We make operating-room equipment and are adding a robot for keyhole surgery. The surgeon's console is in hand. We now need its patient cart: the wheeled unit beside the operating table whose four arms hold the endoscope and the instruments.

1. We expect to sell 20 a year. It is a premium product, but that number must carry any tooling.
2. Three arms each carry an instrument of 1 kg with an 8 mm shaft. One carries a 2 kg endoscope with a 10 mm shaft, a 22 mm body and a draped camera head 45 mm across.
3. Each shaft must pivot about a fixed point in the abdominal wall: 100° fore and aft in all, 75° to each side, and 220 mm in and out.
4. These points lie 750 to 950 mm above the floor and up to 600 mm ahead of the cart's base.
5. With the cart parked, staff must be able to shift all arms together by 200 mm and swing them 30° to each side, then place each arm by hand.
6. The base may cover 1,350 by 950 mm. The cart must pass under 2.0 m doors and weigh no more than 800 kg.
7. It drives itself at 0.5 m/s, and up ramps of 5°.
8. It must not tip at 5° in any working position, nor at 10° in transport (IEC 60601-1).
9. A person of 120 kg may step on the base.
10. Whatever touches the patient must be sterile and electrically insulated from the cart.
11. Include one steerable grasper with 5 N at the jaw tips.
12. Supply is 220 V and 1,500 W; the console connects by Ethernet. If the mains fails, the arms must work on for 5 minutes.
13. One stop button must freeze everything. Staff must then be able to remove an instrument by hand, without power.

The designer's answer:

## What hangs over the patient

Four arms and 5 kg of payload must stand over a table that the base cannot enter. I budget 600 kg, but my estimates of the assemblies add up to 713 kg: 453 in the base and 260 above it. I size on 713.

The worst load has the boom fully out and the head turned so that its arms reach ahead. About 190 kg then hangs some 1.5 m from the mast on average, which makes about 2.9 kN m with the boom's own weight.

## Four choices that set the layout

| Question | Chosen | Alternative | Why it loses |
|---|---|---|---|
| Bringing four arms to the ports | One overhead boom with a head | Arms from the tower | Each must reach 1.2 m across the table's edge, where the assistant stands |
| Fixed pivot in the abdomen | Parallelogram with steel bands | Arc rail | Round a 500 mm guide, 100° of arc is 870 mm long, four times side by side |
| Standing while at work | Four powered pads | Braked wheels | The centre of mass comes an estimated 350 mm off the middle, 800 high. The outer wheel edges at 372 leave 1.6° at most |
| Placing each arm | By hand, against brakes | Servo axes | 14 more drives for moves made once per operation |

Joints in software could also hold the pivot, but one faulty joint would then pull on the abdominal wall.

## From floor to head

The chassis is a 25 mm steel plate of about 195 kg, with four ballast blocks of 29 kg. The pads' outer edges lie 465 mm off the middle. The boom may swing or reach out, and the head may turn, only when all four pads report load.

A fixed post, 120 x 80 x 8 box section, carries the sliding mast. With the boom swung 45°, 2.9 kN m bends the post on both axes, to about 50 MPa in S235. The mast's four rail carriages sit in pairs 225 mm apart and take 2.9 / 0.225 / 2 = 6.4 kN each.

Boom swing and head turn share one set of parts. The moment loads the slewing bearing with 2 x 2.9 / 0.1475 = 39 kN, against 76.8 kN static. A 300 N m brake on the wheel bypasses the gear play. On a 5° slope the boom asks 2,900 x sin 5° = 250 N m of it.

The endoscope arm hangs from the head itself. The others hang from trolleys under three swinging beams. Beam swing and arm turn have vertical axes and the trolley runs level, so weight does not drive them. The column does drop under weight: two 100 N constant-force springs balance it, and a brake on its ball screw of 4 mm lead holds 0.3 x 2π / 0.004 = 470 N.

| Axis | Needs | Has |
|---|---|---|
| Two drive wheels | 713 N on a 5° ramp, rolling drag included | 2 x 25 / 0.0625 = 800 N |
| Lift | 265 kg, 2.6 kN | 6 kN |
| Boom swing | about 140 N m: 1° of floor slope, and reaching 10°/s in 1 s | 45 x 100/22 = 204 N m |
| Boom reach | 160 N on a 5° slope, plus friction | 600 N |
| Arm tilt | 76 N m, estimated | 87 N m, peak 217 |
| Yaw, pitch | about 24 N m with the camera out level | 24 N m, peak 48 |
| Insertion | about 30 N of camera and carriage | 60 N |

Tilt carries the arm's weight, so it is always driven and never released by hand.

## An arm that pivots at the port

The yaw axis passes through the port, 660 mm from the tilt axis: 380 to the pitch axis, then 280. The pitch link is 200 long and the upper link 280. Bands over equal 50 mm pulleys keep the upper link parallel to the yaw axis and the spar at a fixed angle to the pitch link. The shaft therefore always points through the port. The spar's face lies 26 mm behind the shaft, so the 45 mm camera head passes the slot's lips, which stand out 0.5 mm, with 3 mm to spare.

## The sterile side

A drape seals to an adapter that clips onto the carriage. Acetal discs pass four rotations through it and insulate the instrument. Plastic sleeves with walls of at least 1.3 mm line the cannula clamp and the camera cradle. In the grasper, 0.25 N m on a rope radius of 4.7 mm pulls 53 N. At the jaw's 2.2 mm that gives 118 N mm, or 6.5 N at the 18 mm tip before friction.

## Making twenty a year

| Pieces | Material | Process | What it asks of the shape |
|---|---|---|---|
| Chassis, post, boom, jib | Mild steel S235 | Cut, welded | Seats and bores finished after welding |
| Large covers | ABS V0, 3 mm | Vacuum formed, routed | 3° draft, 6° on the head |
| Mast, beams, columns, rams | Aluminium 6063-T6 | Extruded, sawn | One section throughout |
| Links, spars, trolleys | Aluminium 6061-T6 | Milled | Open pockets, rounded corners |
| Pulleys, joint hubs | Aluminium 7075-T6 | Turned | Seat and rim in one chucking |
| Tabs, pads, caps | ABS, PETG | Printed | A flat face to print on |
| Adapter, instrument case | Autoclavable resin | Printed | Bearing seats bored afterwards |
| Shafts, capstans, wrist | Stainless steel 303, 316 | Turned, milled | Round bodies; blades, slots and forks milled afterwards |

Injection moulds for the covers would never pay back at this number. Rails, bearings, reducers, motors, brakes, bands, wheels, jacks and power supplies are bought.

## Power and cables

Mains passes an isolating transformer to a 36 V supply for the drives and a 24 V supply for logic and the set-up brakes. A 30 V, 11 Ah battery backs both. Two contactors in series feed the drives, and the stop button drops both. Cables run inside: up the mast, through the bores of the slewing joints, and as a 28-turn coil in each ram that follows the 260 mm drop. There are no hoses.

## Assembly and service

1. Weld the chassis and the post, and machine the post's seats.
2. Fit wheels, jacks, electrics and ballast, then the post. Lower the mast over its rails and slide in shims picked to the gap.
3. Close the base, then set on the boom with its jib, and hang the head plate and the three beams.
4. Build each arm aside and hang it whole: the endoscope arm first, then the head's covers, then the other three.

A yaw or pitch drive comes out as one unit. The deck slides up the tower, as far as the handle, to uncover the base electrics.

## Check against the brief

| Need | Verdict |
|---|---|
| Payloads of 1 and 2 kg | To be tested: yaw and pitch have no continuous reserve with the camera level. If they overheat there, they need a stronger motor and reducer. The camera head clears the spar by 3 mm |
| Pivoting | Met for one arm with the others parked: 113°, ±90°, 250 mm, where 100°, ±75° and 220 mm are asked. Arms can meet, so all four at work together are to be tested |
| Port height | Met: the beam arms' tilt axes rise to 1,251, and 27° of tilt reaches 950. The lift's 300 mm then lead down past 750. The endoscope arm hangs 103 mm higher, which its own drop takes up |
| Port distance | Met for the rearmost arm: 1,325 - 215 - 230 + 588 - 790 = 678 mm, against 600. Placing all four together is to be tested |
| Group shift and swing | Met: 250 mm and ±45°, for 200 mm and ±30°. With the boom fully in and the head straight, the rear beam ends 1,275 - 200 - 215 - 666 = 194 mm from the mast's axis. It passes 6 mm under the boom's cover, whose deep part starts 185 mm from that axis. A deep part from 310 mm on would stop the beam after some 150 mm |
| Placing arms by hand | Missed for the tilt, which is driven; the other set-up joints move by hand with their brakes released. Question to the buyer: will a rocker switch do for this one axis? |
| Base size | Met: about 1,195 x 930 mm, sockets included, within 1,350 x 950 |
| Doors | Met: about 1,815 mm with the mast down, under 2,000 |
| Mass | Estimated 713 kg; to be weighed |
| Driving | 0.6 m/s and 800 N, where the ramp asks 713 N; grip on the ramp to be tested |
| 5° at work | To be tested: estimated atan((465 - 350) / 800) = 8.2° on the pads. Pads 40 mm further in would leave 5.4°, too thin a margin |
| 10° in transport | To be tested: estimated 10.6° forward, a thin margin. The pads rise and the wheels run only with the boom in the middle and fully in, and the head straight. With the boom out, a base 80 mm narrower and 23 kg lighter would leave 5.3° on the wheels: the centre of mass 74 mm behind the drive wheels' line, 800 high. That weight lies 380 mm behind the line, and the boom draws 190 kg in by 250 mm: (690 x 74 + 23 x 380 + 190 x 250) / 713 = 150 mm. What the straight head adds is not counted |
| Person on the base | To be tested: the 6 mm tread plate may sag some 9 mm at its edge, 164 mm beyond the ribs. One of 4 mm would sag 1.5³ times as much, some 30 mm. The plate's stress at the ribs' posts is still to be worked out |
| Sterility, insulation | Sterility missed: the drapes are still to be chosen, and their cut and their seals to be worked out. All three instrument arms have their adapter and all four arms their cannula sleeve, as a bare clamp or carriage would touch what goes into the patient. Insulation is to be tested |
| 5 N grip | To be tested: 6.5 N before friction |
| Supply, console | Ethernet socket fitted. Input power is to be tested: supplies of 1,000 and 500 W would leave nothing for losses at full load, but a 10 A fuse holds the second to 240 W. That leaves 1,500 - 1,240 = 260 W for losses and the charger |
| Mains failure | To be tested: 5 minutes take about 77 of 330 Wh |
| Stop, removal by hand | Stop met for the drives: they lose power and their brakes close. The set-up brakes run on 24 V, past the contactors. That the stop also closes a released one isn't shown, and their circuit must be worked out before release. Without brakes on the tool motors, jaws, wrist and roll would run free; theirs hold 44 x 0.012 = 0.53 N m at the capstan, against the motor's peak of 0.5. Two squeezed levers free the instrument, and with it the jaws from their brakes, which is to be tested with the jaws shut on tissue |
| Cost | Not costed; whether 20 a year carry the forming moulds and five extrusion dies is to be worked out |

The model below has no drapes, and no tilt that moves by hand. I hold back its release for the drapes, the set-up brakes' stop circuit, the test of the transport pose and the buyer's answer on the tilt.

design.py (build123d, millimetres) builds the pieces and their assembly, and ends with product, the parts list, where each made piece names the folder of its shop programs. Part 1 of 6:

FILE: design.py
"""Patient cart of a four-arm laparoscopic surgical robot. The origin is on the floor under the mast; the boom points to -x."""
import math
from collections import defaultdict
from contextlib import contextmanager
from functools import cache
from itertools import pairwise

from build123d import *


# ---- Fits and fasteners. Cap screws are class 12.9, the others 10.9; all metal threads get thread locker.
SLIP, EASY = 0.03, 0.1  # a pilot is this much under a bored seat, and under a milled one
TIGHT = 0.02  # the hole for a pressed m6 pin is reamed this much under size
BOND, GLUE_LINE = 0.06, 0.2  # play of a bonded seat, and the glue between covers
CAP_HEAD = {2: (3.8, 1.5), 2.5: (4.5, 2), 3: (5.5, 2.5), 4: (7, 3), 5: (8.5, 4), 6: (10, 5), 8: (13, 6), 10: (16, 8), 12: (18, 10)}  # ISO 4762: head, key
BUTTON_HEAD = {3: (5.7, 1.65, 2), 4: (7.6, 2.2, 2.5), 5: (9.5, 2.75, 3)}  # ISO 7380: head, height, key
PITCH = {2: 0.4, 2.5: 0.45, 3: 0.5, 4: 0.7, 5: 0.8, 6: 1, 8: 1.25, 10: 1.5, 12: 1.75}
CLEAR = {2: 2.4, 2.5: 2.9, 3: 3.4, 4: 4.5, 5: 5.5, 6: 6.6, 8: 9, 10: 11, 12: 13.5}
COUNTERSINK = 6.72  # ISO 10642 M3
COUNTERBORE = {3: 6.5, 4: 7.8, 5: 9.5, 6: 11, 8: 14}
BALL_BEARINGS = {"Thin": ("S6701", 12, 18, 4), "Roll": ("S688", 8, 16, 4), "Tip": ("SMR84", 4, 8, 3)}  # stainless: name, bore, outside, width

# ---- Formed covers. Outlines run counter-clockwise as (x, y, corner radius).
SKIN, DRAFT, RIM_GAP = 3, 3, 0.1
DECK_RIM, DECK_TOP, SKIRT_Z, BUMPER_Z = 312, 400, 102, 42
BASE_FRONT, BASE_REAR, BASE_HALF = -790, 380, 465
BASE_PLAN = [(BASE_FRONT, -BASE_HALF, 80), (BASE_REAR, -BASE_HALF, 80), (BASE_REAR, BASE_HALF, 80), (BASE_FRONT, BASE_HALF, 80)]
BUMPER_INSET = 24
DECK_CROWN_R, TREAD_T, TREAD, TREAD_OPENING = 2150, 6, (-750, 340, 11.1), (-170, 232, 5.7)  # the plate under the deck: from x, to x, degrees to each side
BASE_TABS = [(0, 0.85), (1, 0.15), (1, 0.85), (2, 0.15), (3, 0.3), (3, 0.7)]  # side of the outline, and how far along it
CHASSIS_Z, CHASSIS_T = 155, 25
CHASSIS_TOP = CHASSIS_Z + CHASSIS_T
TOWER_SIDE = [(-165, 60, 40), (240, 60, 40), (205, 760, 2500), (135, 1258, 40), (10, 1258, 120), (-155, 1170, 45)]
TOWER_HALF, TOWER_LEAN = 203, 2  # half width at the floor, and how the flanks lean in
PANEL_SIDE = [(-126, 330, 20), (192, 330, 20), (168, 760, 1500), (45, 1222, 20), (8, 1219, 30), (-120, 1148, 30)]
PANEL_DEPTH, PANEL_Z = 12, 392
TOWER_TABS = [(1, 0.4), (1, 0.8), (2, 0.78), (5, 0.75)]
TOWER_CABLE_WAYS = [(1, 0.31), (5, 0.84), (5, 0.77)]  # under the deck
TOWER_FEET = (-90, 150)
COLLAR_Z, COLLAR_TOP, COLLAR_HALF = 1180, 1320, 101
BOOM_RIM, BELLY_Z, BELLY_STEP_Z = 1890, 1798, 1843
HOOD_FRONT, BELLY_FRONT, BOOM_HALF = -880, -780, 152
BOOM_PLAN = [(-1000, -BOOM_HALF, 60), (130, -BOOM_HALF, 900), (385, -115, 70), (385, 115, 70), (130, BOOM_HALF, 900), (-1000, BOOM_HALF, 60)]
HOOD_CROWN = [(480, 30, 0), (-250, 200, 3800), (-1100, 148, 0)]
HOOD_SWEEP = [(-950, -10, 0), (-110, -10, 0), (-350, 104, 300), (-950, 104, 0)]  # the hood's edge over the cheek, from the rim
CHEEK_NOTCH = (-437, 28, 82)  # rear end, lower and upper edge
BOOM_TABS, CHEEK_TABS = [(0, 0.85), (2, 0.5), (4, 0.15)], (-700, -330)
JIB_RIM, JIB_Z, JIB_FRONT, JIB_REAR, JIB_HALF = 1990, 1878, -1412, -660, 132
JIB_PLAN = [(JIB_FRONT, -108, 40), (-1290, -JIB_HALF, 400), (-560, -JIB_HALF, 40), (-560, JIB_HALF, 40), (-1290, JIB_HALF, 400), (JIB_FRONT, 108, 40)]
JIB_CROWN = [(-500, 48, 0), (-1050, 48, 6000), (-1500, 18, 0)]
JIB_TABS = [(1, 0.3), (1, 0.5), (3, 0.5), (3, 0.7)]
JIB_FACE = [(-66, -106, 24), (66, -106, 24), (98, 0, 14), (0, 22, 300), (-98, 0, 14)]
FACE_T = 12
JIB_TONGUE, JIB_TONGUE_AT = (208, 50), (-766, 45)  # the raised strip on each flank, which runs into the cheek's notch: its middle, and how far under the rim
TAB_HALF, TAB_T, TAB_SCREW = 16, 11, 9  # seam tab: half height, thickness, screw from the seam
TAB_HOLE, SKIRT_OPENING, INLET_OPENING, MAST_HOLE, HEAD_HOLE = 4.1, (-745, 335, -355, 355, 60), (128, 56), 232, 142
TAB_BEHIND = SKIN / math.cos(math.radians(DRAFT))

# ---- Base
CHASSIS = (-765, 355, -449, 449)
CASTORS, DRIVE_WHEELS = [(150, -280), (150, 280)], [(-585, -342), (-585, 342)]
CASTOR_ROOM, DRIVE_WHEEL_ROOM = 190, (130, 82, 10)  # in the skirt's bottom
WHEEL_CABLE_HOLES = [(-604, -215), (-604, 215)]
CASTOR_HOLES = [(x, y) for x in (-40, 40) for y in (-30, 30)]
DRIVE_FORK_HOLES = [(x, y) for x in (-70, 70) for y in (-20, 20)]
WHEEL_D, WHEEL_W, CASTOR_TRAIL, DRIVE_WHEEL_W, DRIVE_FORK_T = 125, 32, 38, 60, 6
JACKS = [(x, y) for x in (-705, 295) for y in (-410, 410)]  # each runs down to its own load switch; the boom swings and reaches out, and the head turns, only on all four, and they rise only with the boom in the middle and fully in, and the head straight
JACK_EARS, JACK_RANGE = [(-38, 0), (38, 0)], (-10, 25)  # a sole goes this far below and above the wheels' treads
JACK_D, JACK_ROD_D, JACK_ROD_Z, PISTON_Z, PISTON_T, PAD_D, PAD_STUD, PAD_TOP = 40, 28, 32, 90, 10, 110, 20, 58
PAD_RELEASE = 4  # by hand
RIB_Y, RIB_T, RIB_H, RIB_POSTS, RIB_POST_W = 244, 10, 100, range(-680, 281, 240), 30
BACK_X, BACK_T, BACK_TOP, BACK_RIB_Y = 112, 10, 1040, 100
BALLAST, BALLAST_T, BALLAST_BOLTS = (330, 140), 80, [(-130, 0), (130, 0)]
BALLAST_AT = [(x, y) for x in (-270, 70) for y in (-330, 330)]
SKIRT_POSTS = [(x, y) for x in (-460, -220, 20) for y in (-372, 372)]
HANDLE_Z, HANDLE_HALF, HANDLE_D, HANDLE_R, HANDLE_RISE = 1000, 75, 22, 55, 15
STEM, STEM_L, STEM_SCREWS = (50, 25), 90, [(-13, 0), (13, 0)]
UNITS = {  # cased electrics: place, length, width, height, grams, what is bought
    "Drive supply": ((-465, 52), 215, 90, 60, 1500, "medical power supply 36 V 1000 W, enclosed"),
    "Logic supply": ((-465, -52), 215, 90, 50, 1000, "medical power supply 24 V 500 W, enclosed"),
    "Battery": ((-290, 160), 200, 120, 110, 8200, "sealed lead battery pack 30 V 11 Ah with charger, change-over diode and 40 A fuse"),
    "Cart computer": ((-290, -160), 200, 120, 70, 2200, "fanless motion computer 24 V 40 W with EtherCAT and CAN"),
    "Distribution block": ((-640, -150), 110, 80, 50, 280, "terminal block 36 V 60 A with blade fuses of 30, 20, 10, 10, 3 and 3 A, and feed-through poles"),
    "Brake chopper": ((-640, 150), 150, 80, 50, 650, "shunt regulator for a 36 V rail, clamps at 40 V, with 2 ohm resistor, 100 W on a steel plate, 800 W peak, thermal switch"),
}
TRANSFORMER_AT, SAFETY_BOARD_AT, EARTH_STUD_AT = (-262, 0), (-665, 0), (290, -20)
CONTACTORS, CONTACTOR_EARS, CONTACTOR_D, CONTACTOR_H = [(-450, -165), (-530, -165)], [(0, -28), (0, 28)], 42, 58
SAFETY_BOARD, SAFETY_HOLES = (100, 140), [(x, y) for x in (-45, 45) for y in (-65, 65)]
SAFETY_PLUGS = {"battery": (20, 58), "24 V": (40, -35), "contactors": (40, 35), "computer": (20, -58), "switch": (-20, 58), "dock": (-22, -62), "stop": (-40, 38), "keypad": (-40, 10), "arms": (-40, -30)}
INLET_Z, INLET_PANEL, INLET_T, TOWER_CABLE_Y = 277, (160, 70), 5, 55
INLET_HOLES = [(x, y) for x in (-72, 72) for y in (-27, 27)]
INLET_AT, DATA_AT, POWER_AT, EARTH_AT, INLET_EARS = (-35, 0), (7, 0), (32, 0), (54, 0), [(0, -20), (0, 20)]
CONTROLS_AT = (2, 0.72, 70)  # stop button and keypad: side of the tower, how far along, and from the seam

LIFT_RANGE = (-250, 50)
FOOT_T, POST, POST_WALL, POST_TOP, POST_CAP_T = 20, (120, 80), 8, 1226, 19
FOOT_BOLTS = [(x, y) for x in (-82, 82) for y in (-90, -30, 30, 90)]
MAST_HALF, MAST_R, MAST_WALL, MAST_Z, BULKHEAD_Z, MAST_PLATE_T = 95, 55, 7, 820, 1550, 20
TIE_BOLTS = [(x, y) for x in (-66, 66) for y in (-66, 66)]
LIFT_BLOCKS, LIFT_RAIL_Z = (870, 1095), 885
LIFT_SEAT, LIFT_SEAT_W, LIFT_SHIM_T = 39.5, 56, 2  # the rails' seats on the post are milled after welding
LIFT_NUT_D, LIFT_NUT_PCD, LIFT_BEARING_PCD, LIFT_MOTOR_PCD, LIFT_CABLE_AT = 50, 65, 60, 110, (74, 0)

# ---- Slewing joints of boom and head, from the underside of the upper plate
SLEW_BORE, SLEW_OD, SLEW_B, SLEW_RACE, SLEW_PCI, SLEW_PCO, SLEW_SINK = 90, 210, 25, 147.5, 112, 187, 8.6
GEAR_MODULE, WHEEL_TEETH, PINION_TEETH, GEAR_BACKLASH = 2, 100, 22, 0.1
GEAR_Z, GEAR_FACE, SLEW_H = -43, 16, 61
KEYWAY = (5, 10.3)  # DIN 6885 in a bore of 16
PINION_X = GEAR_MODULE * (WHEEL_TEETH + PINION_TEETH) / 2
SLEW_MOTOR_HOLES, SLEW_SPIGOT = [(x, y) for x in (-22, 22) for y in (-42, 42)], 25
SLEW_HOLE, SLEW_DOWEL_D, SLEW_DOWEL_ANGLE = 150, 8, 35  # two dowels against the bearing and the motor's spigot fix the gears' centre distance
SLEW_BRAKE_H, SLEW_BRAKE_BORE, SLEW_BRAKE_PCI, SLEW_BRAKE_PCO, SLEW_BRAKE_FLANGE_T = 30, 56, 72, 161, 6
BOOM_Z, STEEL_T, WEB_T, BOOM_WEB_Y = 1876, 15, 8, 106
JIB_PLATE_Z, JIB_WEB_Y, JIB_WEB_T, JIB_WEB_H, JIB_ROOF, JIB_ROOF_T = 1931, 82.5, 5, 70, (-1000, -380), 3
REACH_RANGE, REACH_BLOCKS, REACH_RAIL_X, REACH_RAIL_Y = (-200, 50), (-410, -230), -400, 45
REACH_DRIVE_X, REACH_NUT_X, REACH_HOLES = -440, -700, [(x, y) for x in (-10, 10) for y in (-13, 13)]
BELLY_POSTS = [(x, y) for x in (-420, 150) for y in (-88, 88)]
SPLITTER_AT, SPLITTER_EARS, WEB_CABLE_AT = (-755, 0), [(0, -60), (0, 60)], (78, 26)
JIB_POSTS = [(x, y) for x in (-1050, -810) for y in (-50, 50)]

# ---- Head, about its own axis
HEAD_X, HEAD_TURN, HEAD_Z, HEAD_T, HEAD_DEPTH, PAN_DEPTH, HEAD_DRAFT, NOSE_END = -1275, 8, 1845, 25, 128, 33, 6, 2
BEAM_PIVOTS = {2: (75, 180), 3: (215, 0), 4: (75, -180)}
GROOVE_ANGLES = {2: 60, 3: 0, 4: -60}
HEAD_PLAN = [(-132, -104, 36), (75, -278, 72), (282, -105, 80), (282, 105, 80), (75, 278, 72), (-132, 104, 36)]
HEAD_POSTS = [(-55, -85), (-55, 85), (85, -72), (85, 72)]
HEAD_FACE = [(-66, -128, 24), (66, -128, 24), (104, 24, 14), (-104, 24, 14)]

# ---- Set-up joints: bore, outside, width, race, screws in a ring, inner screws (circle, thread, length), outer screws, hub, where its lug points,
# strain wave gear (outside, flexspline, height), brake (outside, height, screw circle)
BIG = dict(bore=35, od=95, b=15, race=66, count=8, pci=45, mi=4, li=50, pco=83, mo=4, lo=45, hub=56, lug=0, case=94, flex=63, gear=21, brake_d=70, brake=22, pcb=62)
SMALL = dict(bore=25, od=80, b=12, race=51.5, count=6, pci=35, mi=4, li=25, pco=67, mo=3, lo=40, hub=44, lug=-90, case=79, flex=50, gear=19, brake_d=56, brake=17, pcb=48)
HOLD_RATIO, GEAR_WALL, GEAR_BORE, GEAR_STUB = 80, 4, 16, 20  # brakes of 1 and 0.6 N m hold 80 and 48 at the joint
SEAT_T, HUB_L, STOP_W, STOP_L, STOP_Z = 10, 19, 12, 7, -5.3
SWING_LIMITS, TURN_LIMITS, TILT_LIMITS = (-45, 45), (-120, 120), (0, 60)
SWING_MIDDLE = {2: 35, 3: 0, 4: -35}
BEAM_W, BEAM_H, BEAM_L, BEAM_WALL, BEAM_ROOF, BEAM_WEB_Z, BEAM_WEB_T = 108, 82, 660, 6, 12, 28, 8
BEAM_RAIL_X, TROLLEY_LIMITS = 400, (230, 570)
TROLLEY_L, TROLLEY_W, TROLLEY_H, TROLLEY_WALL, TROLLEY_LID_T = 170, 100, 48, 6, 10
TROLLEY_SCREWS = [(x, y) for x in (-73, 73) for y in (-28, 28)]
SPRING_X, SPRING_Z, SPRING_D, SPRING_T, AXLE_D = 43, 27, 38, 0.8, 8
JUNCTION, BEAM_JUNCTION_AT, CUP_JUNCTION_Y = (20, 16, 10), (125, 37), 27  # where the fused leads of brakes and encoders leave the arm's cable
DROP_SCREW_AT, DROP_SCREW_D, DROP_LEAD, DROP_JOURNAL, DROP_BRAKE_D, DROP_BRAKE_H = (0, 25), 8, 4, 5, 37, 35  # the ram spins this screw, whose brake of 0.3 N m holds 470 N
DROP_NUT_D, DROP_NUT_SCREWS, DROP_BRAKE_SCREWS = 14, [(-11, 0), (11, 0)], [(x, y) for x in (-11, 11) for y in (-11, 11)]
COLUMN_D, COLUMN_WALL, COLUMN_L, COLUMN_TRAVEL = 86, 3.5, 348, 260
COLUMN_SEAM, SEAM_W, SEAM_DEPTH = 48, 1.5, 0.6  # from its lower end
COLUMN_HOLE = COLUMN_D + 3
COLUMN_PORTS = [(x, y) for x in (-29, 29) for y in (-22, 22)]
RAM_HALF, RAM_BACK, RAM_FACE, RAM_BORE, RAM_BORE_AT, RAM_L, RAM_CAP_T, RAM_FOOT_T, SPRING_EYE_X = 22, -31.5, 2, 27, (0, -19), 338, 8, 10, 27
RAM_PORTS, RAM_EARS = [(x, y) for y in (-27, -7) for x in (-17.5, 17.5)], [(-28, 3), (28, 3)]
RAM_FOOT_SCREWS = [(x, -y) for x, y in RAM_PORTS[:2] + RAM_EARS]
COIL_R, COIL_TURNS = 9, 28  # the arm's cable in the ram: 1580 of cable in a coil 182 long when closed, which the drop draws from 260 to 520
TROLLEY_CABLE_AT, COLUMN_CABLE_AT = (0, -30), (0, RAM_BORE_AT[1] - COIL_R)
GROMMETS = {"Chassis": (36, CHASSIS_T), "Bulkhead": (24, MAST_PLATE_T), "Web": (26, WEB_T), "Trolley": (14, TROLLEY_LID_T), "Column": (8.5, TROLLEY_WALL)}  # hole and plate
SHOULDER_H, CUP_Z, CUP_R, CUP_FACE = 134, 62, 45, 50  # from the tilt axis
CUP_SCREWS = [(x, z) for x in (-32, 32) for z in (76, 102)]
CUP_BAND, CUP_BAND_H, CUP_FLANK_SCREW = 1, 16, (32, 89)  # the round band at its top is set back
CUP_LID_T, CUP_LID_SCREWS = 2, [(x, y) for x in (-40, 40) for y in (22, 42)]
DRUM_R, NECK_TOP, TILT_PLATE_T, TILT_COVER_H, CUP_CABLE_Z, CUP_CABLE_D = 70, 116, 12, 58, 72, 12
TILT_COVER_SCREWS, TILT_BUTTON_AT = [(-58.5, -22), (58.5, -22)], (12, 0)
TILT_BUTTON_SEAT, GUARD_H = NECK_TOP - 2.5, 5  # the rocker lies 1 under the rim of its guard
TILT_D, TILT_L, TILT_PCD, TILT_NOSE, TILT_OUTPUT_PCD, TILT_PILOT, TILT_BORE = 110, 40, 102, 90, 42, 30, 22  # the tilt's actuator
SERVICE_D, SERVICE_SCREWS = 52, [(x, z) for x in (-20, 20) for z in (-26, 26)]  # the way to its screws and to the yaw drive's plugs

# ---- Remote-centre arm
YAW_TO_PITCH, PITCH_LINK, UPPER_LINK, SPAR_LEAN = 380, 200, 280, 30
YAW_LIMITS, PITCH_LIMITS, CARRIAGE_LIMITS = (-90, 90), (38, 151), (207, 457)
YAW_HOUSING_D, YAW_SEAT, YAW_HUB_L = 100, 95, 20
YAW_FLAT, YAW_WALL = 41, 7
YAW_LINK_HALF, YAW_LINK_END_T, YAW_ROOT_T, YAW_CRANK = 35, 22, 9, 196
YAW_LINK_SCREWS = [(150, 44), (182, 44), (262, 106)]
LINK_T, LINK_FLOOR, LINK_GAP, LID_T, LUG_Z = 43, 5, 1, 3, 8
LINK_STEP, LEDGE_Z = LINK_T + LINK_GAP, LINK_T - LID_T
PITCH_LINK_Y = 2 * LINK_STEP - LUG_Z  # its outer face, from the arm's plane
PITCH_LINK_ENDS = [(0, 0, 48), (PITCH_LINK, 0, 39)]
UPPER_LINK_ENDS = [(0, 0, 36), (180, -15, 36), (UPPER_LINK, 0, 36)]
HOOD_SCREWS, PITCH_LID_SCREWS, LID_SPLIT = [(84, -18), (84, 18)], [(112, -15), (148, 15)], 98
UPPER_LID_SCREWS = [(52, 13), (140, -14), (228, 13)]
CLUTCH_X = UPPER_LINK - 28
PULLEY_D, BAND_Z, BAND_W, BAND_T = 50, 20, 12, 0.6
POST_PCD, POST_END_PCD, PULLEY_PCD, PIVOT_BEARING_Z = 36, 14, 41, (15, 37)
BASE_CLAMP, SPAR_HUB_TURN = 60, -150  # where the bands are screwed on

# ---- Drive module of yaw and pitch, along z from the reducer's seat
REDUCER_D, REDUCER_FLANGE, REDUCER_FLANGE_T, REDUCER_PCD, OUTPUT_Z, OUTPUT_PCD, INPUT_Z, INPUT_PCD = 64, 84, 7, 74, 20, 40, -35.5, 25.5
CAN_D, CAN_FLANGE_T, STATOR_D, STATOR_Z, STACK, ROTOR_BORE, TAIL_D, TUBE_D, TUBE_BEARING_Z = 68, 6, 60, -52, 10, 33, 19, 12, -52
BRAKE_Z, ENCODER_Z, BOARD_Z, BRAKE_D, BRAKE_PCD, TUBE_ENDS = -66, -79, -92, 56, 48, (-90, 24)
OUTPUT_PILOT, OUTPUT_DOWELS, DOWEL_D = 29, [(0, -21), (0, 21)], 3
PCB_T, DRIVE_PLUGS, DRIVE_NOTCH = 1.6, {"in": (-17, -2), "out": (17, -2), "motor": (0, -12.5), "brake": (-10, -20), "encoder": (11, -18)}, (-3, 3, -30, -22, 1)

# ---- Spar: x up the instrument from the remote centre, y back toward the links
SPAR_PIVOT = (PITCH_LINK * math.cos(math.radians(SPAR_LEAN)), PITCH_LINK * math.sin(math.radians(SPAR_LEAN)))
SPAR_FOOT, SPAR_TOP, SPAR_FRONT, SPAR_BACK, FIN_BACK, SPAR_HALF, SPAR_FLOOR = 55, 505, 26, 62, 94, 24, 19  # a draped camera head of 45 passes in front
SPAR_MID = (SPAR_FRONT + SPAR_BACK) / 2
SPAR_SCREWS = [(64, SPAR_MID), (496, SPAR_MID + 8), (246, FIN_BACK - 16), (428, FIN_BACK - 16)]
SPAR_RAIL_X, SPINDLE_X, SPINDLE_Z, SLOT_HALF, LIP_T = 332, 159, -6, 6, 3
SPINDLE_HOLES = [(SPINDLE_X, SPAR_MID + y) for y in (-9.5, 9.5)]
TOOL_BOARD, TOOL_BOARD_AT, TOOL_BOARD_HOLES, TOOL_BOARD_Z = (130, 28), (342, FIN_BACK - 20), [(-60, 0), (60, 0)], 15
TOOL_PLUGS = {"in": (-49, 0), "insertion": (49, 9), "motors": (30, 9), "cannula": (-44, 9.5)}
SPAR_EARTH_AT = (266, SPAR_BACK + 2)
LUG_SCREW, SPAR_END_SCREW = (222, SPAR_BACK + 10), (SPAR_MID, 4.5)
SLIDER, DECK_T, MOTOR_PLATE_T = (-26, 16), 22, 6  # the carriage's ends along the spar, its deck, and the floor of the wells in it
FLEX_SLOT, FLEX_FLOOR = (SLIDER[0], -14), 1.8  # in the carriage, for the tool motors' flat cable, 10 wide
CARRIAGE_DECK, COVER_DEPTH, CHANNEL_W = (-60, 17, -32, 32), 72, 14  # the open channel takes the liner of the adapter, or of the endoscope's sleeve
TOOL_MOTORS = [(x, y) for x in (-18, -44) for y in (-17, 17)]
DISC_D, DISC_Z, DISC_TOP, DISC_TRAVEL, DISC_PIN_Z = 16, -1, 8.4, (-2.6, 0.4), 1.6
HUB_Z, HUB_STEM, DISC_SCREW_Z, DISC_SPRING = -13.6, 7, -11.3, dict(wire=0.7, outer=10, active_coils=3, free_length=14, fitted_length=8)  # 5 N
BLADE_W, BLADE_H, BLADE_TAPER, BLADE_GAP = 3.2, 1.6, 8, 0.4  # a blade wedges on both flanks, under the angle of friction, before the faces meet
READER, READER_AT, TAG = (12, 16, 4), (8, 18), (8, 1.5)  # the instrument's tag and its reader
ADAPTER_PEGS, LATCH_X, LATCH_W, BARB = [(-3, -27), (-3, 27)], -14, 18, 0.6
CARRIAGE_COVER_SCREWS, TOOL_SCREWS, NUT_SCREWS = [(-31, -26), (-31, 26)], [(-4, -20), (-4, 20)], (-10.5, 10.5)
MOUNT_Z, MOUNT_SCREWS, CLAMP_SCREW_AT, CRADLE_SCREW_AT = 35, [(SPAR_MID - 8, 9), (SPAR_MID + 8, 9)], (0, 49), (0, 20)
CANNULA_COLLAR, CLAMP_MOUTH = 16, 13.4  # the mouth passes the 13 mm shank of an endoscope's cannula
SLEEVE_T, SLEEVE_SKIRT, SCOPE_BODY, CRADLE_FLOOR, CRADLE_H = 1.5, 5, 22, 5, 30  # the sterile sleeves insulate for 1500 V, with 5 of creepage or more
CLAMP_BORE, CRADLE_BORE = CANNULA_COLLAR + 2 * SLEEVE_T, SCOPE_BODY + 2 * SLEEVE_T
SENSOR_D, SENSOR_L, SENSOR_LEAD_X = 6.5, 18, SPAR_FRONT + 6

# ---- Instrument on arm 3
CANNULA_TIP, BOWL_D, BOWL_TOP = -55, 14, SPAR_FOOT + 18
ADAPTER_T, TOOL_Z, TOOL_FLOOR, FRAME_Z, FRAME_T, TOOL_BOX_H = 11.5, 13, 18, 81.5, 4, 91  # from the carriage's deck
FRAME_POSTS = [(-31, -25), (-31, 25), (-2, -24), (-2, 24)]
JOURNAL_D, CAPSTAN_STEM, CAPSTAN_TIP = 12, 6, 4
FLUSH_D, LUER_D, DRAINS = 1.2, 7, [(-20, 21), (0, 21), (20, 21)]
ROLL_PIN_Z, ROLL_TAB, STOP_RING_TOP, STOP_RING_SWING = 22.2, (11.5, 3), 20.6, 114  # the drum's pin runs free for 160 degrees, and then takes the ring along
SHAFT_D, SHAFT_L, SHAFT_TOP, ROLL_ROPE_Z, ROLL_DRUM_TOP = 8, 518, 34, 26, 30
ROPE, CAPSTAN_R, ROLL_R, WRIST_R, JAW_R, CRIMP_D, DRUM_SCREW_Z = 0.45, 4.5, 7, 2.5, 2, 1, 4.5  # tungsten rope 8 x 19, which breaks at 300 N; the motors pull 53, and 106 at their peak
GUIDE, IDLER, ROPE_GROOVE = (5, 1.1), (1.6, 0.8), 0.5  # pulleys: radius under the rope, and width
ROPE_GUIDES = {2: (6.2, 42, 2.2), 4: (5.1, 55, 1.5), 3: (3.3, 68, 1.3)}  # a capstan's two pulleys: out from the shaft, height, and to each side
WRIST_NECK, WRIST_SPIGOT, WRIST_FORK, IDLER_Z, IDLER_Y, ROPE_SEAL_Z = 12, (7, 6), 5.1, 4.7, (1.32, 2.13), 14
WRIST_L, WRIST_PIN_D, TONGUE_T, JAW_L, JAW_W, JAW_HEEL, JAW_PLATE, JAW_TEETH, TOOTH_DEPTH = 10, 2, 1.8, 18, 3.8, 3.9, 0.9, range(8, 18), 0.3
WRIST_HALF, HORN_R, HORN_Z = 2.4, 1.2, -5.3  # a polished horn on each side of the link leads one run of a jaw across to the far side of the wrist pin
TOOL_AXES = {"instrument roll": (ROLL_R, 270), "wrist pitch": (WRIST_R, 90), "jaw 1": (JAW_R, 90), "jaw 2": (JAW_R, 90)}  # radius under the rope, swing to each side

# ---- Profile rails: width, height, hole thread, counterbore depth, height over the carriage, its width and length, its holes, thread and depth
# On the weldments they are shimmed straight. The spar's rail has only the holes that take a screw, every second one
RAILS = {
    "Lift": dict(w=23, h=22, m=6, sink=9, top=40, wide=48, long=84, holes=(35, 35), thread=6, deep=8, length=640, count=11, pitch=60, grams=(2050, 510)),
    "Reach": dict(w=23, h=22, m=6, sink=9, top=40, wide=48, long=84, holes=(35, 35), thread=6, deep=8, length=530, count=9, pitch=60, grams=(1700, 510)),
    "Beam": dict(w=20, h=17.5, m=5, sink=8.5, top=30, wide=44, long=110, holes=(36, 32), thread=5, deep=6, length=470, count=8, pitch=60, grams=(1040, 520)),
    "Column": dict(w=20, h=17.5, m=5, sink=8.5, top=30, wide=44, long=77.5, holes=(36, 32), thread=5, deep=6, length=338, count=6, pitch=60, grams=(750, 300)),
    "Spar": dict(w=12, h=8, m=3, sink=4.5, top=13, wide=27, long=45, holes=(20, 20), thread=3, deep=3.6, length=304, count=6, pitch=50, grams=(198, 54)),
}
COLUMN_BLOCK_Z = RAM_L - COLUMN_L - COLUMN_TRAVEL - RAILS["Column"]["long"] / 2

POSE = {
    1: dict(drop=2, turn=38, tilt=36, yaw=23, pitch=102, carriage=215),
    2: dict(swing=14, trolley=345, drop=4, turn=5, tilt=34, yaw=34, pitch=145, carriage=230),
    3: dict(swing=1, trolley=342, drop=32, turn=18, tilt=22, yaw=-11, pitch=105, carriage=410),
    4: dict(swing=-49, trolley=384, drop=16, turn=26, tilt=27, yaw=-30, pitch=125, carriage=345),
}

# The arms can meet each other. A joint has its whole range once its arm is lowered and the other arms are parked.
RAISED, LOWERED = dict(trolley=560, drop=4, tilt=2), dict(drop=258)
PARKED = {1: dict(turn=0, tilt=2), 2: dict(RAISED, swing=78, turn=-90), 3: RAISED, 4: dict(RAISED, swing=-78, turn=90)}
MIDDLE_ARM_AWAY_FROM = {2: dict(RAISED, swing=-25), 4: dict(RAISED, swing=25, turn=2)}


# ======== Sketches and features that many pieces share
def polar(radius, angle):
    return radius * math.cos(math.radians(angle)), radius * math.sin(math.radians(angle))


def circle_of(pcd, count, start=0, at=(0, 0)):
    return shifted([polar(pcd / 2, start + k * 360 / count) for k in range(count)], at)


def shifted(points, by):
    return [(x + by[0], y + by[1]) for x, y in points]


def disc(d, at=(0, 0)):
    with BuildSketch() as sketch:
        with Locations(at):
            Circle(d / 2)
    return sketch.sketch


def box(x0, x1, y0, y1, r=0):
    return outline([(x0, y0, r), (x1, y0, r), (x1, y1, r), (x0, y1, r)])


def centred(length, width, r=0, at=(0, 0)):
    return box(at[0] - length / 2, at[0] + length / 2, at[1] - width / 2, at[1] + width / 2, r)


def outline(corners, inset=0):
    """A polygon with rounded corners, or its parallel at a distance inside."""
    spans = []
    for before, (x, y, r), after in zip(corners[-1:] + corners[:-1], corners, corners[1:] + corners[:1]):
        here = Vector(x, y)
        a, b = (here - Vector(before[:2])).normalized(), (Vector(after[:2]) - here).normalized()
        bend = math.atan2(a.cross(b).Z, a.dot(b))
        inward = Vector(-a.Y - b.Y, a.X + b.X).normalized()
        here += inward * (inset / math.cos(bend / 2))
        r = max(r - math.copysign(1, bend) * inset, 0) if r else 0
        reach = r * abs(math.tan(bend / 2))
        spans.append((here - a * reach, here + inward * math.copysign(r / math.cos(bend / 2) - r, bend), here + b * reach))
    return joined(spans)


def hull(circles, inset=0):
    """The outline that a string takes round circles (x, y, radius)."""
    normals = []
    for (x0, y0, r0), (x1, y1, r1) in zip(circles, circles[1:] + circles[:1]):
        normals.append(math.degrees(math.atan2(y1 - y0, x1 - x0) - math.acos((r0 - r1) / math.hypot(x1 - x0, y1 - y0))))
    return joined([[Vector(x, y) + Vector(polar(r - inset, a + (b - a) % 360 * share)) for share in (0, 0.5, 1)] for (x, y, r), a, b in zip(circles, normals[-1:] + normals, normals)])


def joined(arcs):
    with BuildSketch() as sketch:
        with BuildLine():
            for (start, middle, end), following in zip(arcs, arcs[1:] + arcs[:1]):
                if (end - start).length > 1e-6:
                    ThreePointArc(start, middle, end)
                if (following[0] - end).length > 1e-6:
                    Line(end, following[0])
        make_face()
    return sketch.sketch


def slab(sketch, z0, z1, plane=Plane.XY, mode=Mode.ADD):
    extrude(plane.offset(z0) * sketch, amount=z1 - z0, dir=plane.z_dir, mode=mode)


def pocket(sketch, z0, z1, plane=Plane.XY):
    slab(sketch, z0, z1, plane, Mode.SUBTRACT)


def turned(*points, lead=0.5, plane=Plane.XZ, mode=Mode.ADD):
    """Revolves a half section, counter-clockwise as (radius, z) or (radius, z, fillet). Outside corners get a lead-in chamfer."""
    corners = []
    for before, p, after in zip(points[-1:] + points[:-1], points, points[1:] + points[:1]):
        a, b = Vector(p[:2]) - Vector(before[:2]), Vector(after[:2]) - Vector(p[:2])
        if len(p) == 2 and lead and p[0] and a.normalized().cross(b.normalized()).Z > 0.99 and min(a.length, b.length) > 2.5 * lead:
            corners += [(q.X, q.Y, 0) for q in (Vector(p) - a.normalized() * lead, Vector(p) + b.normalized() * lead)]
        else:
            corners.append((*p, 0)[:3])
    revolve(plane * outline(corners), Axis(plane.origin, plane.y_dir), mode=mode)


def ring(bore, d, z0, z1, lead=0, mode=Mode.ADD):
    turned((bore / 2, z0), (d / 2, z0), (d / 2, z1), (bore / 2, z1), lead=lead, mode=mode)


def drilled(points, d, z0, z1, plane=Plane.XY):
    """Holes from z0 to z1 along the plane's normal."""
    pocket(Sketch([disc(d, p).face() for p in points]), min(z0, z1), max(z0, z1), plane)


def tapped(points, m, z0, z1, plane=Plane.XY):
    """Blind threads from the face at z0 to z1, drilled three pitches deeper."""
    drilled(points, m, z0, z1, plane)
    drilled(points, round(m - PITCH[m], 1), z1, z1 + math.copysign(3 * PITCH[m], z1 - z0), plane)


def counterbored(points, m, z0, z1, sink, plane=Plane.XY):
    drilled(points, CLEAR[m], z0, z1, plane)
    drilled(points, COUNTERBORE[m], z0, z0 + math.copysign(sink, z1 - z0), plane)


def dowel_seats(points, z, depth):
    """Blind holes down from z, reamed for pressed dowels."""
    drilled(points, DOWEL_D - TIGHT, z, z - depth)
    with Locations(*[(*at, z - depth) for at in points]):
        Cone(0, 1.4, 0.85, align=(Align.CENTER, Align.CENTER, Align.MAX), mode=Mode.SUBTRACT)


def countersunk(points, z):
    with Locations(*[(*p, z) for p in points]):
        CounterSinkHole(CLEAR[3] / 2, COUNTERSINK / 2, depth=LID_T, counter_sink_angle=90)


def rim_at(part, z):
    """The outer edges of the level faces at z."""
    return [e for f in part.faces().filter_by(Plane.XY) if abs(f.center().Z - z) < 1e-4 for e in f.outer_wire().edges()]


def radial(angle):
    """The plane whose normal points outward at that angle; its y is the piece's z."""
    return Plane((0, 0, 0), x_dir=polar(1, angle + 90), z_dir=polar(1, angle))


def rail_holes(kind, centre=0):
    rail = RAILS[kind]
    return [centre + (k - (rail["count"] - 1) / 2) * rail["pitch"] for k in range(rail["count"])]


def block_holes(kind, at=(0, 0)):
    along, across = RAILS[kind]["holes"]
    return shifted([(i * along / 2, j * across / 2) for i in (-1, 1) for j in (-1, 1)], at)


def gear_outline(teeth):
    """Involute teeth of 20 degrees, the first on +x."""
    pitch, angle = GEAR_MODULE * teeth / 2, math.radians(20)
    base, root, tip = pitch * math.cos(angle), pitch - 1.25 * GEAR_MODULE, pitch + GEAR_MODULE
    low = max(base, root)

    def half_tooth(r):
        roll = math.acos(min(base / r, 1))
        return math.degrees((math.pi * GEAR_MODULE / 2 - GEAR_BACKLASH) / (2 * pitch) + math.tan(angle) - angle - math.tan(roll) + roll)

    with BuildSketch() as sketch:
        with BuildLine():
            for k in range(teeth):
                middle = k * 360 / teeth
                for side in (-1, 1):
                    ThreePointArc(*[polar(r, middle + side * half_tooth(r)) for r in (low, (low + tip) / 2, tip)])
                    if low > root:
                        Line(*[polar(r, middle + side * half_tooth(low)) for r in (root, low)])
                Line(*[polar(tip, middle + side * half_tooth(tip)) for side in (-1, 1)])
                Line(polar(root, middle + half_tooth(low)), polar(root, middle + 360 / teeth - half_tooth(low)))
        make_face()
    return sketch.sketch


# ======== Covers. Each is formed along its own z, with its rim on z = 0.
def dome(plan, crown, edge, inset=0, across=Plane.XZ, draft=DRAFT, margin=0):
    """A drafted body on the plan, under a crown line (right to left, drawn on the plane `across`), with its top edge rounded."""
    height, below = max(z for _, z, _ in crown) + 2, 10
    with BuildPart() as body:
        extrude(Plane.XY.offset(-below) * outline(plan, margin + inset - below * math.tan(math.radians(draft))), amount=height + below, taper=draft)
        slab(outline([*crown, (crown[-1][0], -50, 0), (crown[0][0], -50, 0)], inset), -2000, 2000, across, Mode.INTERSECT)
        top = [e for f in body.faces() if f.normal_at().Z > 0.5 for e in f.edges()]
        fillet([e for e in top if sum(e.is_same(other) for other in top) == 1], edge - inset)
    return body.part


def level(z):
    return [(1500, z, 0), (-1500, z, 0)]


def tower_half(z):
    return TOWER_HALF - z * math.tan(math.radians(TOWER_LEAN))


DECK_H = DECK_TOP - DECK_RIM
FORMS = {
    "deck": dict(plan=BASE_PLAN, crown=[(700, DECK_H - 114, 0), (0, DECK_H + 86, DECK_CROWN_R), (-700, DECK_H - 114, 0)], edge=20, across=Plane.YZ),
    "skirt": dict(plan=BASE_PLAN, crown=level(DECK_RIM - SKIRT_Z), edge=12),
    "bumper": dict(plan=BASE_PLAN, crown=level(SKIRT_Z - BUMPER_Z), edge=12, margin=BUMPER_INSET),
    "tower": dict(plan=TOWER_SIDE, crown=[(1400, tower_half(1400), 0), (0, TOWER_HALF, 0)], edge=22, across=Plane.YZ),
    "panel": dict(plan=PANEL_SIDE, crown=level(PANEL_DEPTH), edge=9),
    "hood": dict(plan=BOOM_PLAN, crown=HOOD_CROWN, edge=44),
    "belly": dict(plan=BOOM_PLAN, edge=28, crown=[(480, 45, 0), (250, BOOM_RIM - BELLY_Z, 600), (-95, BOOM_RIM - BELLY_Z, 100), (-185, BOOM_RIM - BELLY_STEP_Z, 100), (-1100, BOOM_RIM - BELLY_STEP_Z, 0)]),
    "jib top": dict(plan=JIB_PLAN, crown=JIB_CROWN, edge=22),
    "jib shell": dict(plan=JIB_PLAN, crown=level(JIB_RIM - JIB_Z), edge=22),
    "head": dict(plan=HEAD_PLAN, crown=level(HEAD_DEPTH), edge=16, draft=HEAD_DRAFT),
}


@cache
def formed(name):
    with BuildPart() as shell:
        add(dome(**FORMS[name]))
        add(dome(**FORMS[name], inset=SKIN), mode=Mode.SUBTRACT)
        split(bisect_by=Plane.XY.offset(RIM_GAP))
    return shell.part


def seam(plan, side, share):
    """A place on a cover's rim: x along the rim, y up the cover, z outward."""
    a, b = Vector(plan[side][:2]), Vector(plan[(side + 1) % len(plan)][:2])
    along = (b - a).normalized()
    return Plane(a + (b - a) * share, x_dir=along, z_dir=(along.Y, -along.X, 0))


def flank(plan, side, share, up=0):
    """The same on the drafted wall."""
    return Plane(seam(plan, side, share).location * Rot(-DRAFT, 0, 0) * Pos(0, up, 0))


def tab_holes(plan, tabs):
    for side, share in tabs:
        drilled([(0, TAB_SCREW)], TAB_HOLE, 1, -SKIN - 1, flank(plan, side, share))


def cut_off(x, keep=Keep.TOP):
    split(bisect_by=Plane.YZ.offset(x), keep=keep)


def deck_opening():
    """Clears the tower and its panels, so that the deck lifts off the electrics."""
    half = tower_half(DECK_TOP - 20) + 1.5
    tower = outline([(-164, 0, 22), (-154, -half, 22), (216, -half, 22), (226, 0, 22), (216, half, 22), (-154, half, 22)])
    return tower + box(-129, 192, -half - PANEL_DEPTH, half + PANEL_DEPTH, 6)


def skirt_opening():
    return box(*SKIRT_OPENING) + [disc(JACK_D + 7, at) for at in JACKS] + [disc(CASTOR_ROOM, at) for at in CASTORS] + [centred(*DRIVE_WHEEL_ROOM, at) for at in DRIVE_WHEELS]


def bumper_opening():
    return outline(BASE_PLAN, BUMPER_INSET + 16)


def inlet_notch():
    return centred(40, INLET_OPENING[0], 0, (BASE_REAR - 3, 0))


def collar_opening():
    return centred(2 * (COLLAR_HALF + GLUE_LINE), 2 * (COLLAR_HALF + GLUE_LINE), MAST_R + 6 + GLUE_LINE)


def stem_opening():
    return centred(80, STEM[1] + 4, 0, (180, HANDLE_Z))


def make_deck():
    with BuildPart() as deck:
        add(formed("deck"))
        pocket(deck_opening(), 0, 100)
    return deck.part


TREAD_R = DECK_CROWN_R - SKIN - GLUE_LINE - TREAD_T  # of its underside


def make_tread_plate():
    """Bonded under the deck, it carries a foot or a sitter to the posts of the chassis ribs.."""
    axis = (0, -TREAD_R)

    def sector(angle):
        return outline([(*at, 0) for at in shifted([(0, 0), polar(2 * TREAD_R, 90 - angle), polar(2 * TREAD_R, 90 + angle)], axis)])

    with BuildPart() as plate:
        slab((disc(2 * (TREAD_R + TREAD_T), axis) - disc(2 * TREAD_R, axis)) & sector(TREAD[2]), *TREAD[:2], Plane.YZ)
        pocket(sector(TREAD_OPENING[2]), *TREAD_OPENING[:2], Plane.YZ)
    return plate.part


def make_skirt():
    with BuildPart() as skirt:
        add(formed("skirt"))
        depth = DECK_RIM - SKIRT_Z
        pocket(skirt_opening(), depth - 10, depth)
        drilled(SKIRT_POSTS, CLEAR[5], depth, depth - SKIN)
        tab_holes(BASE_PLAN, BASE_TABS)
        wall = flank(BASE_PLAN, 1, 0.5, DECK_RIM - INLET_Z)
        pocket(inlet_notch(), 0, INLET_OPENING[1])
        drilled(INLET_HOLES, CLEAR[4], 1, -SKIN - 1, wall)
    return skirt.part


def make_bumper():
    with BuildPart() as bumper:
        add(formed("bumper"))
        pocket(bumper_opening(), 0, 100)
    return bumper.part


def make_tower_shell():
    with BuildPart() as shell:
        add(formed("tower"))
        split(bisect_by=Plane.ZX.offset(CHASSIS_TOP + 0.5))
        pocket(collar_opening(), 1150, 1300, Plane.ZX)
        pocket(stem_opening(), 0, STEM[0] / 2 + 2)
        for side, share in TOWER_CABLE_WAYS:
            drilled([(0, 0)], 25, 1, -SKIN - 1, flank(TOWER_SIDE, side, share, TOWER_CABLE_Y))
        drilled([(0, 0)], 22.5, 1, -SKIN - 1, flank(TOWER_SIDE, *CONTROLS_AT))  # 22 mm control cut-out
    return shell.part


def make_near_tower_shell():
    with BuildPart() as shell:
        add(make_tower_shell())
        tab_holes(TOWER_SIDE, TOWER_TABS)
    return shell.part


def make_far_tower_shell():
    with BuildPart() as shell:
        add(make_tower_shell())
        mirror(about=Plane.XZ, mode=Mode.REPLACE)
    return shell.part


def make_near_tower_panel():
    with BuildPart() as panel:
        add(formed("panel"))
        split(bisect_by=Plane.ZX.offset(PANEL_Z))
    return panel.part


def make_far_tower_panel():
    with BuildPart() as panel:
        add(make_near_tower_panel())
        mirror(about=Plane.XZ, mode=Mode.REPLACE)
    return panel.part


def make_collar():
    with BuildPart() as collar:
        slab(centred(2 * COLLAR_HALF, 2 * COLLAR_HALF, MAST_R + 6), 0, COLLAR_TOP - COLLAR_Z)
        chamfer(rim_at(collar, COLLAR_TOP - COLLAR_Z), 2)
        pocket(centred(2 * MAST_HALF + 3, 2 * MAST_HALF + 3, MAST_R + 1.5), 0, COLLAR_TOP - COLLAR_Z)
    return collar.part


def make_seam_tab():
    """Bonded inside one cover."""
    lean = TAB_HALF * math.tan(math.radians(DRAFT))
    with BuildPart() as tab:
        slab(outline([(-TAB_HALF, -TAB_T, 0), (TAB_HALF, -TAB_T, 0), (TAB_HALF, -lean, 0), (0, 0, 0), (-TAB_HALF, -lean, 0)]), -20, 20, Plane.YZ)
        drilled([(0, TAB_SCREW)], 2.8, 0, -SKIN - TAB_T - 1, Plane(Pos(0, 0, TAB_BEHIND) * Rot(-DRAFT, 0, 0)))
    return tab.part


def make_tower_foot():
    lean = 40 * math.tan(math.radians(TOWER_LEAN))
    with BuildPart() as foot:
        slab(outline([(0, 0, 0), (32, 0, 0), (32, 8, 0), (8, 8, 3), (8, 40, 0), (-lean, 40, 0)]), -25, 25, Plane.YZ)
        drilled([(0, 21)], CLEAR[6], 0, 8)
    return foot.part


def make_boom_hood():
    with BuildPart() as hood:
        add(formed("hood"))
        cut_off(HOOD_FRONT)
        pocket(outline(HOOD_SWEEP), -200, 200, Plane.XZ)
        tab_holes(BOOM_PLAN, BOOM_TABS)
    return hood.part


def make_boom_belly():
    with BuildPart() as belly:
        add(formed("belly"))
        cut_off(BELLY_FRONT)
        drilled([(0, 0)], MAST_HOLE, 50, 100)
        drilled(BELLY_POSTS, CLEAR[5], 30, 100)
    return belly.part


def make_boom_cheek():
    """Fills the hood's sweep; the jib's cover slides behind its notch."""
    end, low, high = CHEEK_NOTCH
    with BuildPart() as cheek:
        slab(outline(HOOD_SWEEP, 0.8), 0, SKIN)
        slab(box(HOOD_FRONT, 0, 0.5, 200), 0, SKIN, mode=Mode.INTERSECT)
        pocket(box(-1000, end, low, high, 6), 0, SKIN)
        pocket(box(-1000, BELLY_FRONT, -10, low + 10), 0, SKIN)
        drilled([(x, TAB_SCREW) for x in CHEEK_TABS], TAB_HOLE, 0, SKIN)
    return cheek.part


def make_jib_top():
    with BuildPart() as top:
        add(formed("jib top"))
        cut_off(JIB_REAR, Keep.BOTTOM)
    return top.part


def make_jib_shell():
    with BuildPart() as shell:
        add(formed("jib shell"))
        cut_off(JIB_REAR, Keep.BOTTOM)
        drilled([(HEAD_X, 0)], HEAD_HOLE, 100, 130)
        drilled(JIB_POSTS, CLEAR[5], 100, 130)
        tab_holes(JIB_PLAN, JIB_TABS)
    return shell.part


def make_head_nose():
    with BuildPart() as nose:
        add(formed("head"))
        cut_off(NOSE_END, Keep.BOTTOM)
        drilled([(0, 0)], COLUMN_HOLE, 100, 130)
        drilled(HEAD_POSTS[:2], CLEAR[5], 100, 130)
    return nose.part


def make_head_pan():
    with BuildPart() as pan:
        add(formed("head"))
        cut_off(NOSE_END + 1)
        split(bisect_by=Plane.XY.offset(HEAD_DEPTH - PAN_DEPTH))
        drilled([(0, 0)], COLUMN_HOLE, 100, 130)
        drilled(HEAD_POSTS[2:], CLEAR[5], 100, 130)
    return pan.part


def make_face_pad(corners):
    with BuildPart() as pad:
        slab(outline(corners), 0, FACE_T)
        fillet(rim_at(pad, FACE_T), 9)
    return pad.part


def make_head_face():
    return make_face_pad(HEAD_FACE)


def make_jib_face():
    return make_face_pad(JIB_FACE)


def make_jib_tongue():
    x, y = JIB_TONGUE[0] / 2, JIB_TONGUE[1] / 2
    return make_face_pad([(-x, -y, 14), (x, -y, 14), (x, y, 14), (-x, y, 14)])


# ======== Base and lift
def unit_ears(name):
    length = UNITS[name][1]
    return [(-length / 2 + 6, 0), (length / 2 - 6, 0)]


def make_chassis():
    with BuildPart() as plate:
        slab(box(*CHASSIS, 45), 0, CHASSIS_T)
        tapped([p for at in CASTORS for p in shifted(CASTOR_HOLES, at)] + [p for at in DRIVE_WHEELS for p in shifted(DRIVE_FORK_HOLES, at)], 8, 0, 14)
        tapped(SKIRT_POSTS, 5, 0, 11)
        drilled(FOOT_BOLTS + [p for at in BALLAST_AT for p in shifted(BALLAST_BOLTS, at)], 12, 0, CHASSIS_T)
        drilled(JACKS, JACK_D + 2, 0, CHASSIS_T)
        drilled(WHEEL_CABLE_HOLES, GROMMETS["Chassis"][0], 0, CHASSIS_T)
        tapped([p for at in CONTACTORS for p in shifted(CONTACTOR_EARS, at)], 5, CHASSIS_T, 14)
        tapped([p for at in JACKS for p in shifted(JACK_EARS, at)] + [TRANSFORMER_AT], 8, CHASSIS_T, 9)
        tapped([(x, side * (tower_half(CHASSIS_TOP) + 21)) for x in TOWER_FEET for side in (-1, 1)], 6, CHASSIS_T, 14)
        tapped([p for name, unit in UNITS.items() for p in shifted(unit_ears(name), unit[0])] + [EARTH_STUD_AT], 5, CHASSIS_T, 14)
        tapped(shifted(SAFETY_HOLES, SAFETY_BOARD_AT), 3, CHASSIS_T, 17)
    return plate.part

def make_chassis_rib():
    """Its posts carry the deck's tread plate."""
    half, (front, *_, rear) = RIB_POST_W / 2, RIB_POSTS
    top = DECK_TOP - DECK_CROWN_R + math.sqrt(TREAD_R ** 2 - (RIB_Y + RIB_T / 2) ** 2) - CHASSIS_TOP
    with BuildPart() as rib:
        slab(outline([(front - half, 0, 0), (rear + half, 0, 0), (rear + half, 30, 0), (100, RIB_H, 100), (-330, RIB_H, 200), (front - half, 30, 0)]), 0, RIB_T)
        for x in RIB_POSTS:
            slab(box(x - half, x + half, 10, top, 4), 0, RIB_T)
    return rib.part


def make_back_plate():
    height = BACK_TOP - CHASSIS_TOP
    with BuildPart() as plate:
        slab(outline([(-122, 0, 0), (122, 0, 0), (122, height, 15), (-122, height, 15)]), 0, BACK_T)
        for low, high in ((25, 380), (430, 770)):
            pocket(box(-70, 70, low, high, 25), 0, BACK_T)
        drilled(shifted(STEM_SCREWS, (0, HANDLE_Z - CHASSIS_TOP)), 10, 0, BACK_T)
    return plate.part


def make_back_rib():
    """Stiffens the back plate against the push on the handle."""
    height = BACK_TOP - CHASSIS_TOP - 20
    with BuildPart() as rib:
        slab(outline([(0, 0, 0), (60, 0, 0), (20, height, 10), (0, height, 0)]), 0, RIB_T)
    return rib.part


def make_ballast():
    with BuildPart() as weight:
        slab(centred(*BALLAST, 15), 0, BALLAST_T)
        drilled(BALLAST_BOLTS, 14, 0, BALLAST_T)
    return weight.part


def make_handle():
    with BuildPart() as handle:
        with BuildLine() as path:
            for side in (-1, 1):
                Line((0, side * STEM[0] / 2), (0, side * HANDLE_HALF))
                ThreePointArc((0, side * HANDLE_HALF), (HANDLE_R, side * (HANDLE_HALF + HANDLE_R)), (2 * HANDLE_R, side * HANDLE_HALF))
            Line((2 * HANDLE_R, -HANDLE_HALF), (2 * HANDLE_R, HANDLE_HALF))
        sweep(Plane.XZ.offset(STEM[0] / 2) * disc(HANDLE_D), path.wire())
    return handle.part


def make_handle_stem():
    with BuildPart() as stem:
        slab(centred(*STEM), 0, STEM_L)
        drilled(STEM_SCREWS, CLEAR[10], 0, STEM_L)
    return stem.part


def make_inlet_panel():
    with BuildPart() as panel:
        slab(centred(*INLET_PANEL, 6), 0, INLET_T)
        pocket(centred(47.5, 28, 1, INLET_AT), 0, INLET_T)  # IEC 60320 C14 inlet with switch and fuse
        drilled(shifted(INLET_EARS, INLET_AT), 3, 0, INLET_T)
        drilled([DATA_AT, POWER_AT], 12, 0, INLET_T)
        drilled([EARTH_AT], 6, 0, INLET_T)
        drilled(INLET_HOLES, CLEAR[4], 0, INLET_T)
    return panel.part


def make_post_foot():
    with BuildPart() as foot:
        slab(centred(200, 220, 15), 0, FOOT_T)
        drilled(FOOT_BOLTS, CLEAR[12], 0, FOOT_T)
    return foot.part


def lift_stops():
    reach = RAILS["Lift"]["long"] / 2 + CAP_HEAD[8][0] / 2
    return [(20, LIFT_BLOCKS[0] + LIFT_RANGE[0] - reach), (20, LIFT_BLOCKS[1] + LIFT_RANGE[1] + reach)]


def lift_seat():
    return centred(LIFT_SEAT_W, RAILS["Lift"]["length"] + 8, 10, (0, LIFT_RAIL_Z))


def lift_block_holes(z0=0):
    return [(x, z) for at in LIFT_BLOCKS for z, x in block_holes("Lift", (at - z0, 0))]


def make_post():
    with BuildPart() as post:
        slab(centred(*POST, 2 * POST_WALL), CHASSIS_TOP + FOOT_T, POST_TOP)
        pocket(centred(POST[0] - 2 * POST_WALL, POST[1] - 2 * POST_WALL, POST_WALL), 0, POST_TOP)
        for angle in (90, 270):
            pocket(lift_seat(), LIFT_SEAT, POST[1], radial(angle))
        drilled([(0, z) for z in rail_holes("Lift", LIFT_RAIL_Z)], 6, -POST[1] / 2, POST[1] / 2, Plane.XZ)
        drilled(lift_stops(), 8, 0, POST[1] / 2, Plane.XZ)
    return post.part


def post_cap_outline():
    return centred(POST[0] + 14, POST[1] + 14, 22)


def make_post_cap():
    """The ball nut's seat is faced and bored after welding, square to the rails' seats."""
    with BuildPart() as cap:
        slab(post_cap_outline(), 0, POST_CAP_T)
        drilled([(0, 0)], LIFT_NUT_D, 0, POST_CAP_T)
        drilled(circle_of(LIFT_NUT_PCD, 4, 45), 8, 0, POST_CAP_T)
    return cap.part


def mast_section(inset=0):
    return centred(2 * (MAST_HALF - inset), 2 * (MAST_HALF - inset), MAST_R - inset)


def lower_mast_section():
    pad = LIFT_SEAT + RAILS["Lift"]["top"] + LIFT_SHIM_T
    with BuildSketch() as section:
        add(mast_section())
        add(mast_section(MAST_WALL), mode=Mode.SUBTRACT)
        for side in (-1, 1):
            add(centred(60, 12, 3, (0, side * (pad + 6))))
        with Locations(*TIE_BOLTS):
            Circle(14)
            Circle(5.1, mode=Mode.SUBTRACT)
        fillet([v for v in max(section.face().inner_wires(), key=lambda wire: wire.length).vertices() if min(abs(v.X), abs(v.Y)) > 45], 2)
    return section.sketch


def make_lower_mast():
    length = BULKHEAD_Z - MAST_Z
    with BuildPart() as mast:
        slab(lower_mast_section(), 0, length)
        drilled(TIE_BOLTS, 12, length, length - 40)
        drilled(lift_block_holes(MAST_Z), CLEAR[6], -MAST_HALF, MAST_HALF, Plane.XZ)
    return mast.part


def make_lift_shim():
    """Slid in from below once the mast hangs over its carriages; its thickness is picked to suit the measured gap."""
    rail = RAILS["Lift"]
    with BuildPart() as shim:
        slab(box(-rail["wide"] / 2, rail["wide"] / 2, 0, LIFT_BLOCKS[1] + rail["long"] / 2 - MAST_Z, 5), 0, LIFT_SHIM_T)
        drilled(lift_block_holes(MAST_Z), 7, 0, LIFT_SHIM_T)
    return shim.part


def make_bulkhead():
    with BuildPart() as plate:
        slab(mast_section(), 0, MAST_PLATE_T)
        drilled([(0, 0)], 50, 0, MAST_PLATE_T)
        drilled([LIFT_CABLE_AT], GROMMETS["Bulkhead"][0], 0, MAST_PLATE_T)
        drilled(TIE_BOLTS, CLEAR[12], 0, MAST_PLATE_T)
        drilled(circle_of(LIFT_BEARING_PCD, 4, 45) + circle_of(LIFT_MOTOR_PCD, 4, 45), 6, 0, MAST_PLATE_T)
    return plate.part


UPPER_MAST_L = BOOM_Z - SLEW_H - 2 * MAST_PLATE_T - BULKHEAD_Z


def make_upper_mast():
    with BuildPart() as mast:
        slab(mast_section(), 0, UPPER_MAST_L)
        pocket(mast_section(MAST_WALL), 0, UPPER_MAST_L)
    return mast.part


def make_mast_cap():
    with BuildPart() as cap:
        slab(mast_section(), 0, MAST_PLATE_T)
        drilled([(0, 0)], SLEW_BORE, 0, MAST_PLATE_T)
        drilled(TIE_BOLTS, CLEAR[12], 0, MAST_PLATE_T)
        drilled(slew_holes(SLEW_PCI), 8, 0, MAST_PLATE_T)
    return cap.part


# ======== Boom, jib and head
SLEW_HUB_HOLES = circle_of(SLEW_BRAKE_PCI, 8, 22.5)


def slew_holes(pcd):
    """Each ring of an RU148 has twelve for M8."""
    return circle_of(pcd, 12, 15)


def slew_brake_holes():
    return [at for at in slew_holes(SLEW_BRAKE_PCO) if abs(at[1]) < SLEW_HOLE / 2]


def slew_dowels():
    return [polar((SLEW_OD + SLEW_DOWEL_D) / 2, side * SLEW_DOWEL_ANGLE) for side in (-1, 1)]


def make_slew_wheel():
    """Its upper pilot reaches through the bearing and carries the brake's hub.."""
    pilot, hub, bore = (SLEW_BORE - EASY) / 2, 67.5, SLEW_BRAKE_BORE / 2
    with BuildPart() as wheel:
        slab(gear_outline(WHEEL_TEETH), GEAR_Z, GEAR_Z + GEAR_FACE)
        drilled([(0, 0)], 100, GEAR_Z, 0)
        turned((38, -SLEW_H - 4), (pilot, -SLEW_H - 4), (pilot, -SLEW_H), (hub, -SLEW_H), (hub, -SLEW_B), (pilot, -SLEW_B), (pilot, 0), (bore, 0), (bore, -20), (38, -20))
        drilled(slew_holes(SLEW_PCI), CLEAR[8], -SLEW_H, -SLEW_B)
        tapped(SLEW_HUB_HOLES, 6, 0, -13)
    return wheel.part


def make_slew_pinion():
    with BuildPart() as pinion:
        slab(gear_outline(PINION_TEETH), 0, GEAR_FACE)
        drilled([(0, 0)], 16, 0, GEAR_FACE)
        pocket(box(0, KEYWAY[1], -KEYWAY[0] / 2, KEYWAY[0] / 2), 0, GEAR_FACE)
    return pinion.part


def slew_seat(x):
    """The holes that an upper plate has for a slewing joint at x."""
    drilled([(x, 0)], SLEW_HOLE, 0, STEEL_T)
    drilled(shifted(slew_holes(SLEW_PCO), (x, 0)), 8, 0, STEEL_T)
    drilled(shifted(slew_brake_holes(), (x, 0)), 5, 0, STEEL_T)
    drilled(shifted(slew_dowels(), (x, 0)), SLEW_DOWEL_D - TIGHT, 0, STEEL_T)
    drilled([(x + PINION_X, 0)], SLEW_SPIGOT, 0, STEEL_T)
    drilled(shifted(SLEW_MOTOR_HOLES, (x + PINION_X, 0)), 6, 0, STEEL_T)


def reach_blocks():
    return [(x, side * REACH_RAIL_Y) for side in (-1, 1) for x in REACH_BLOCKS]
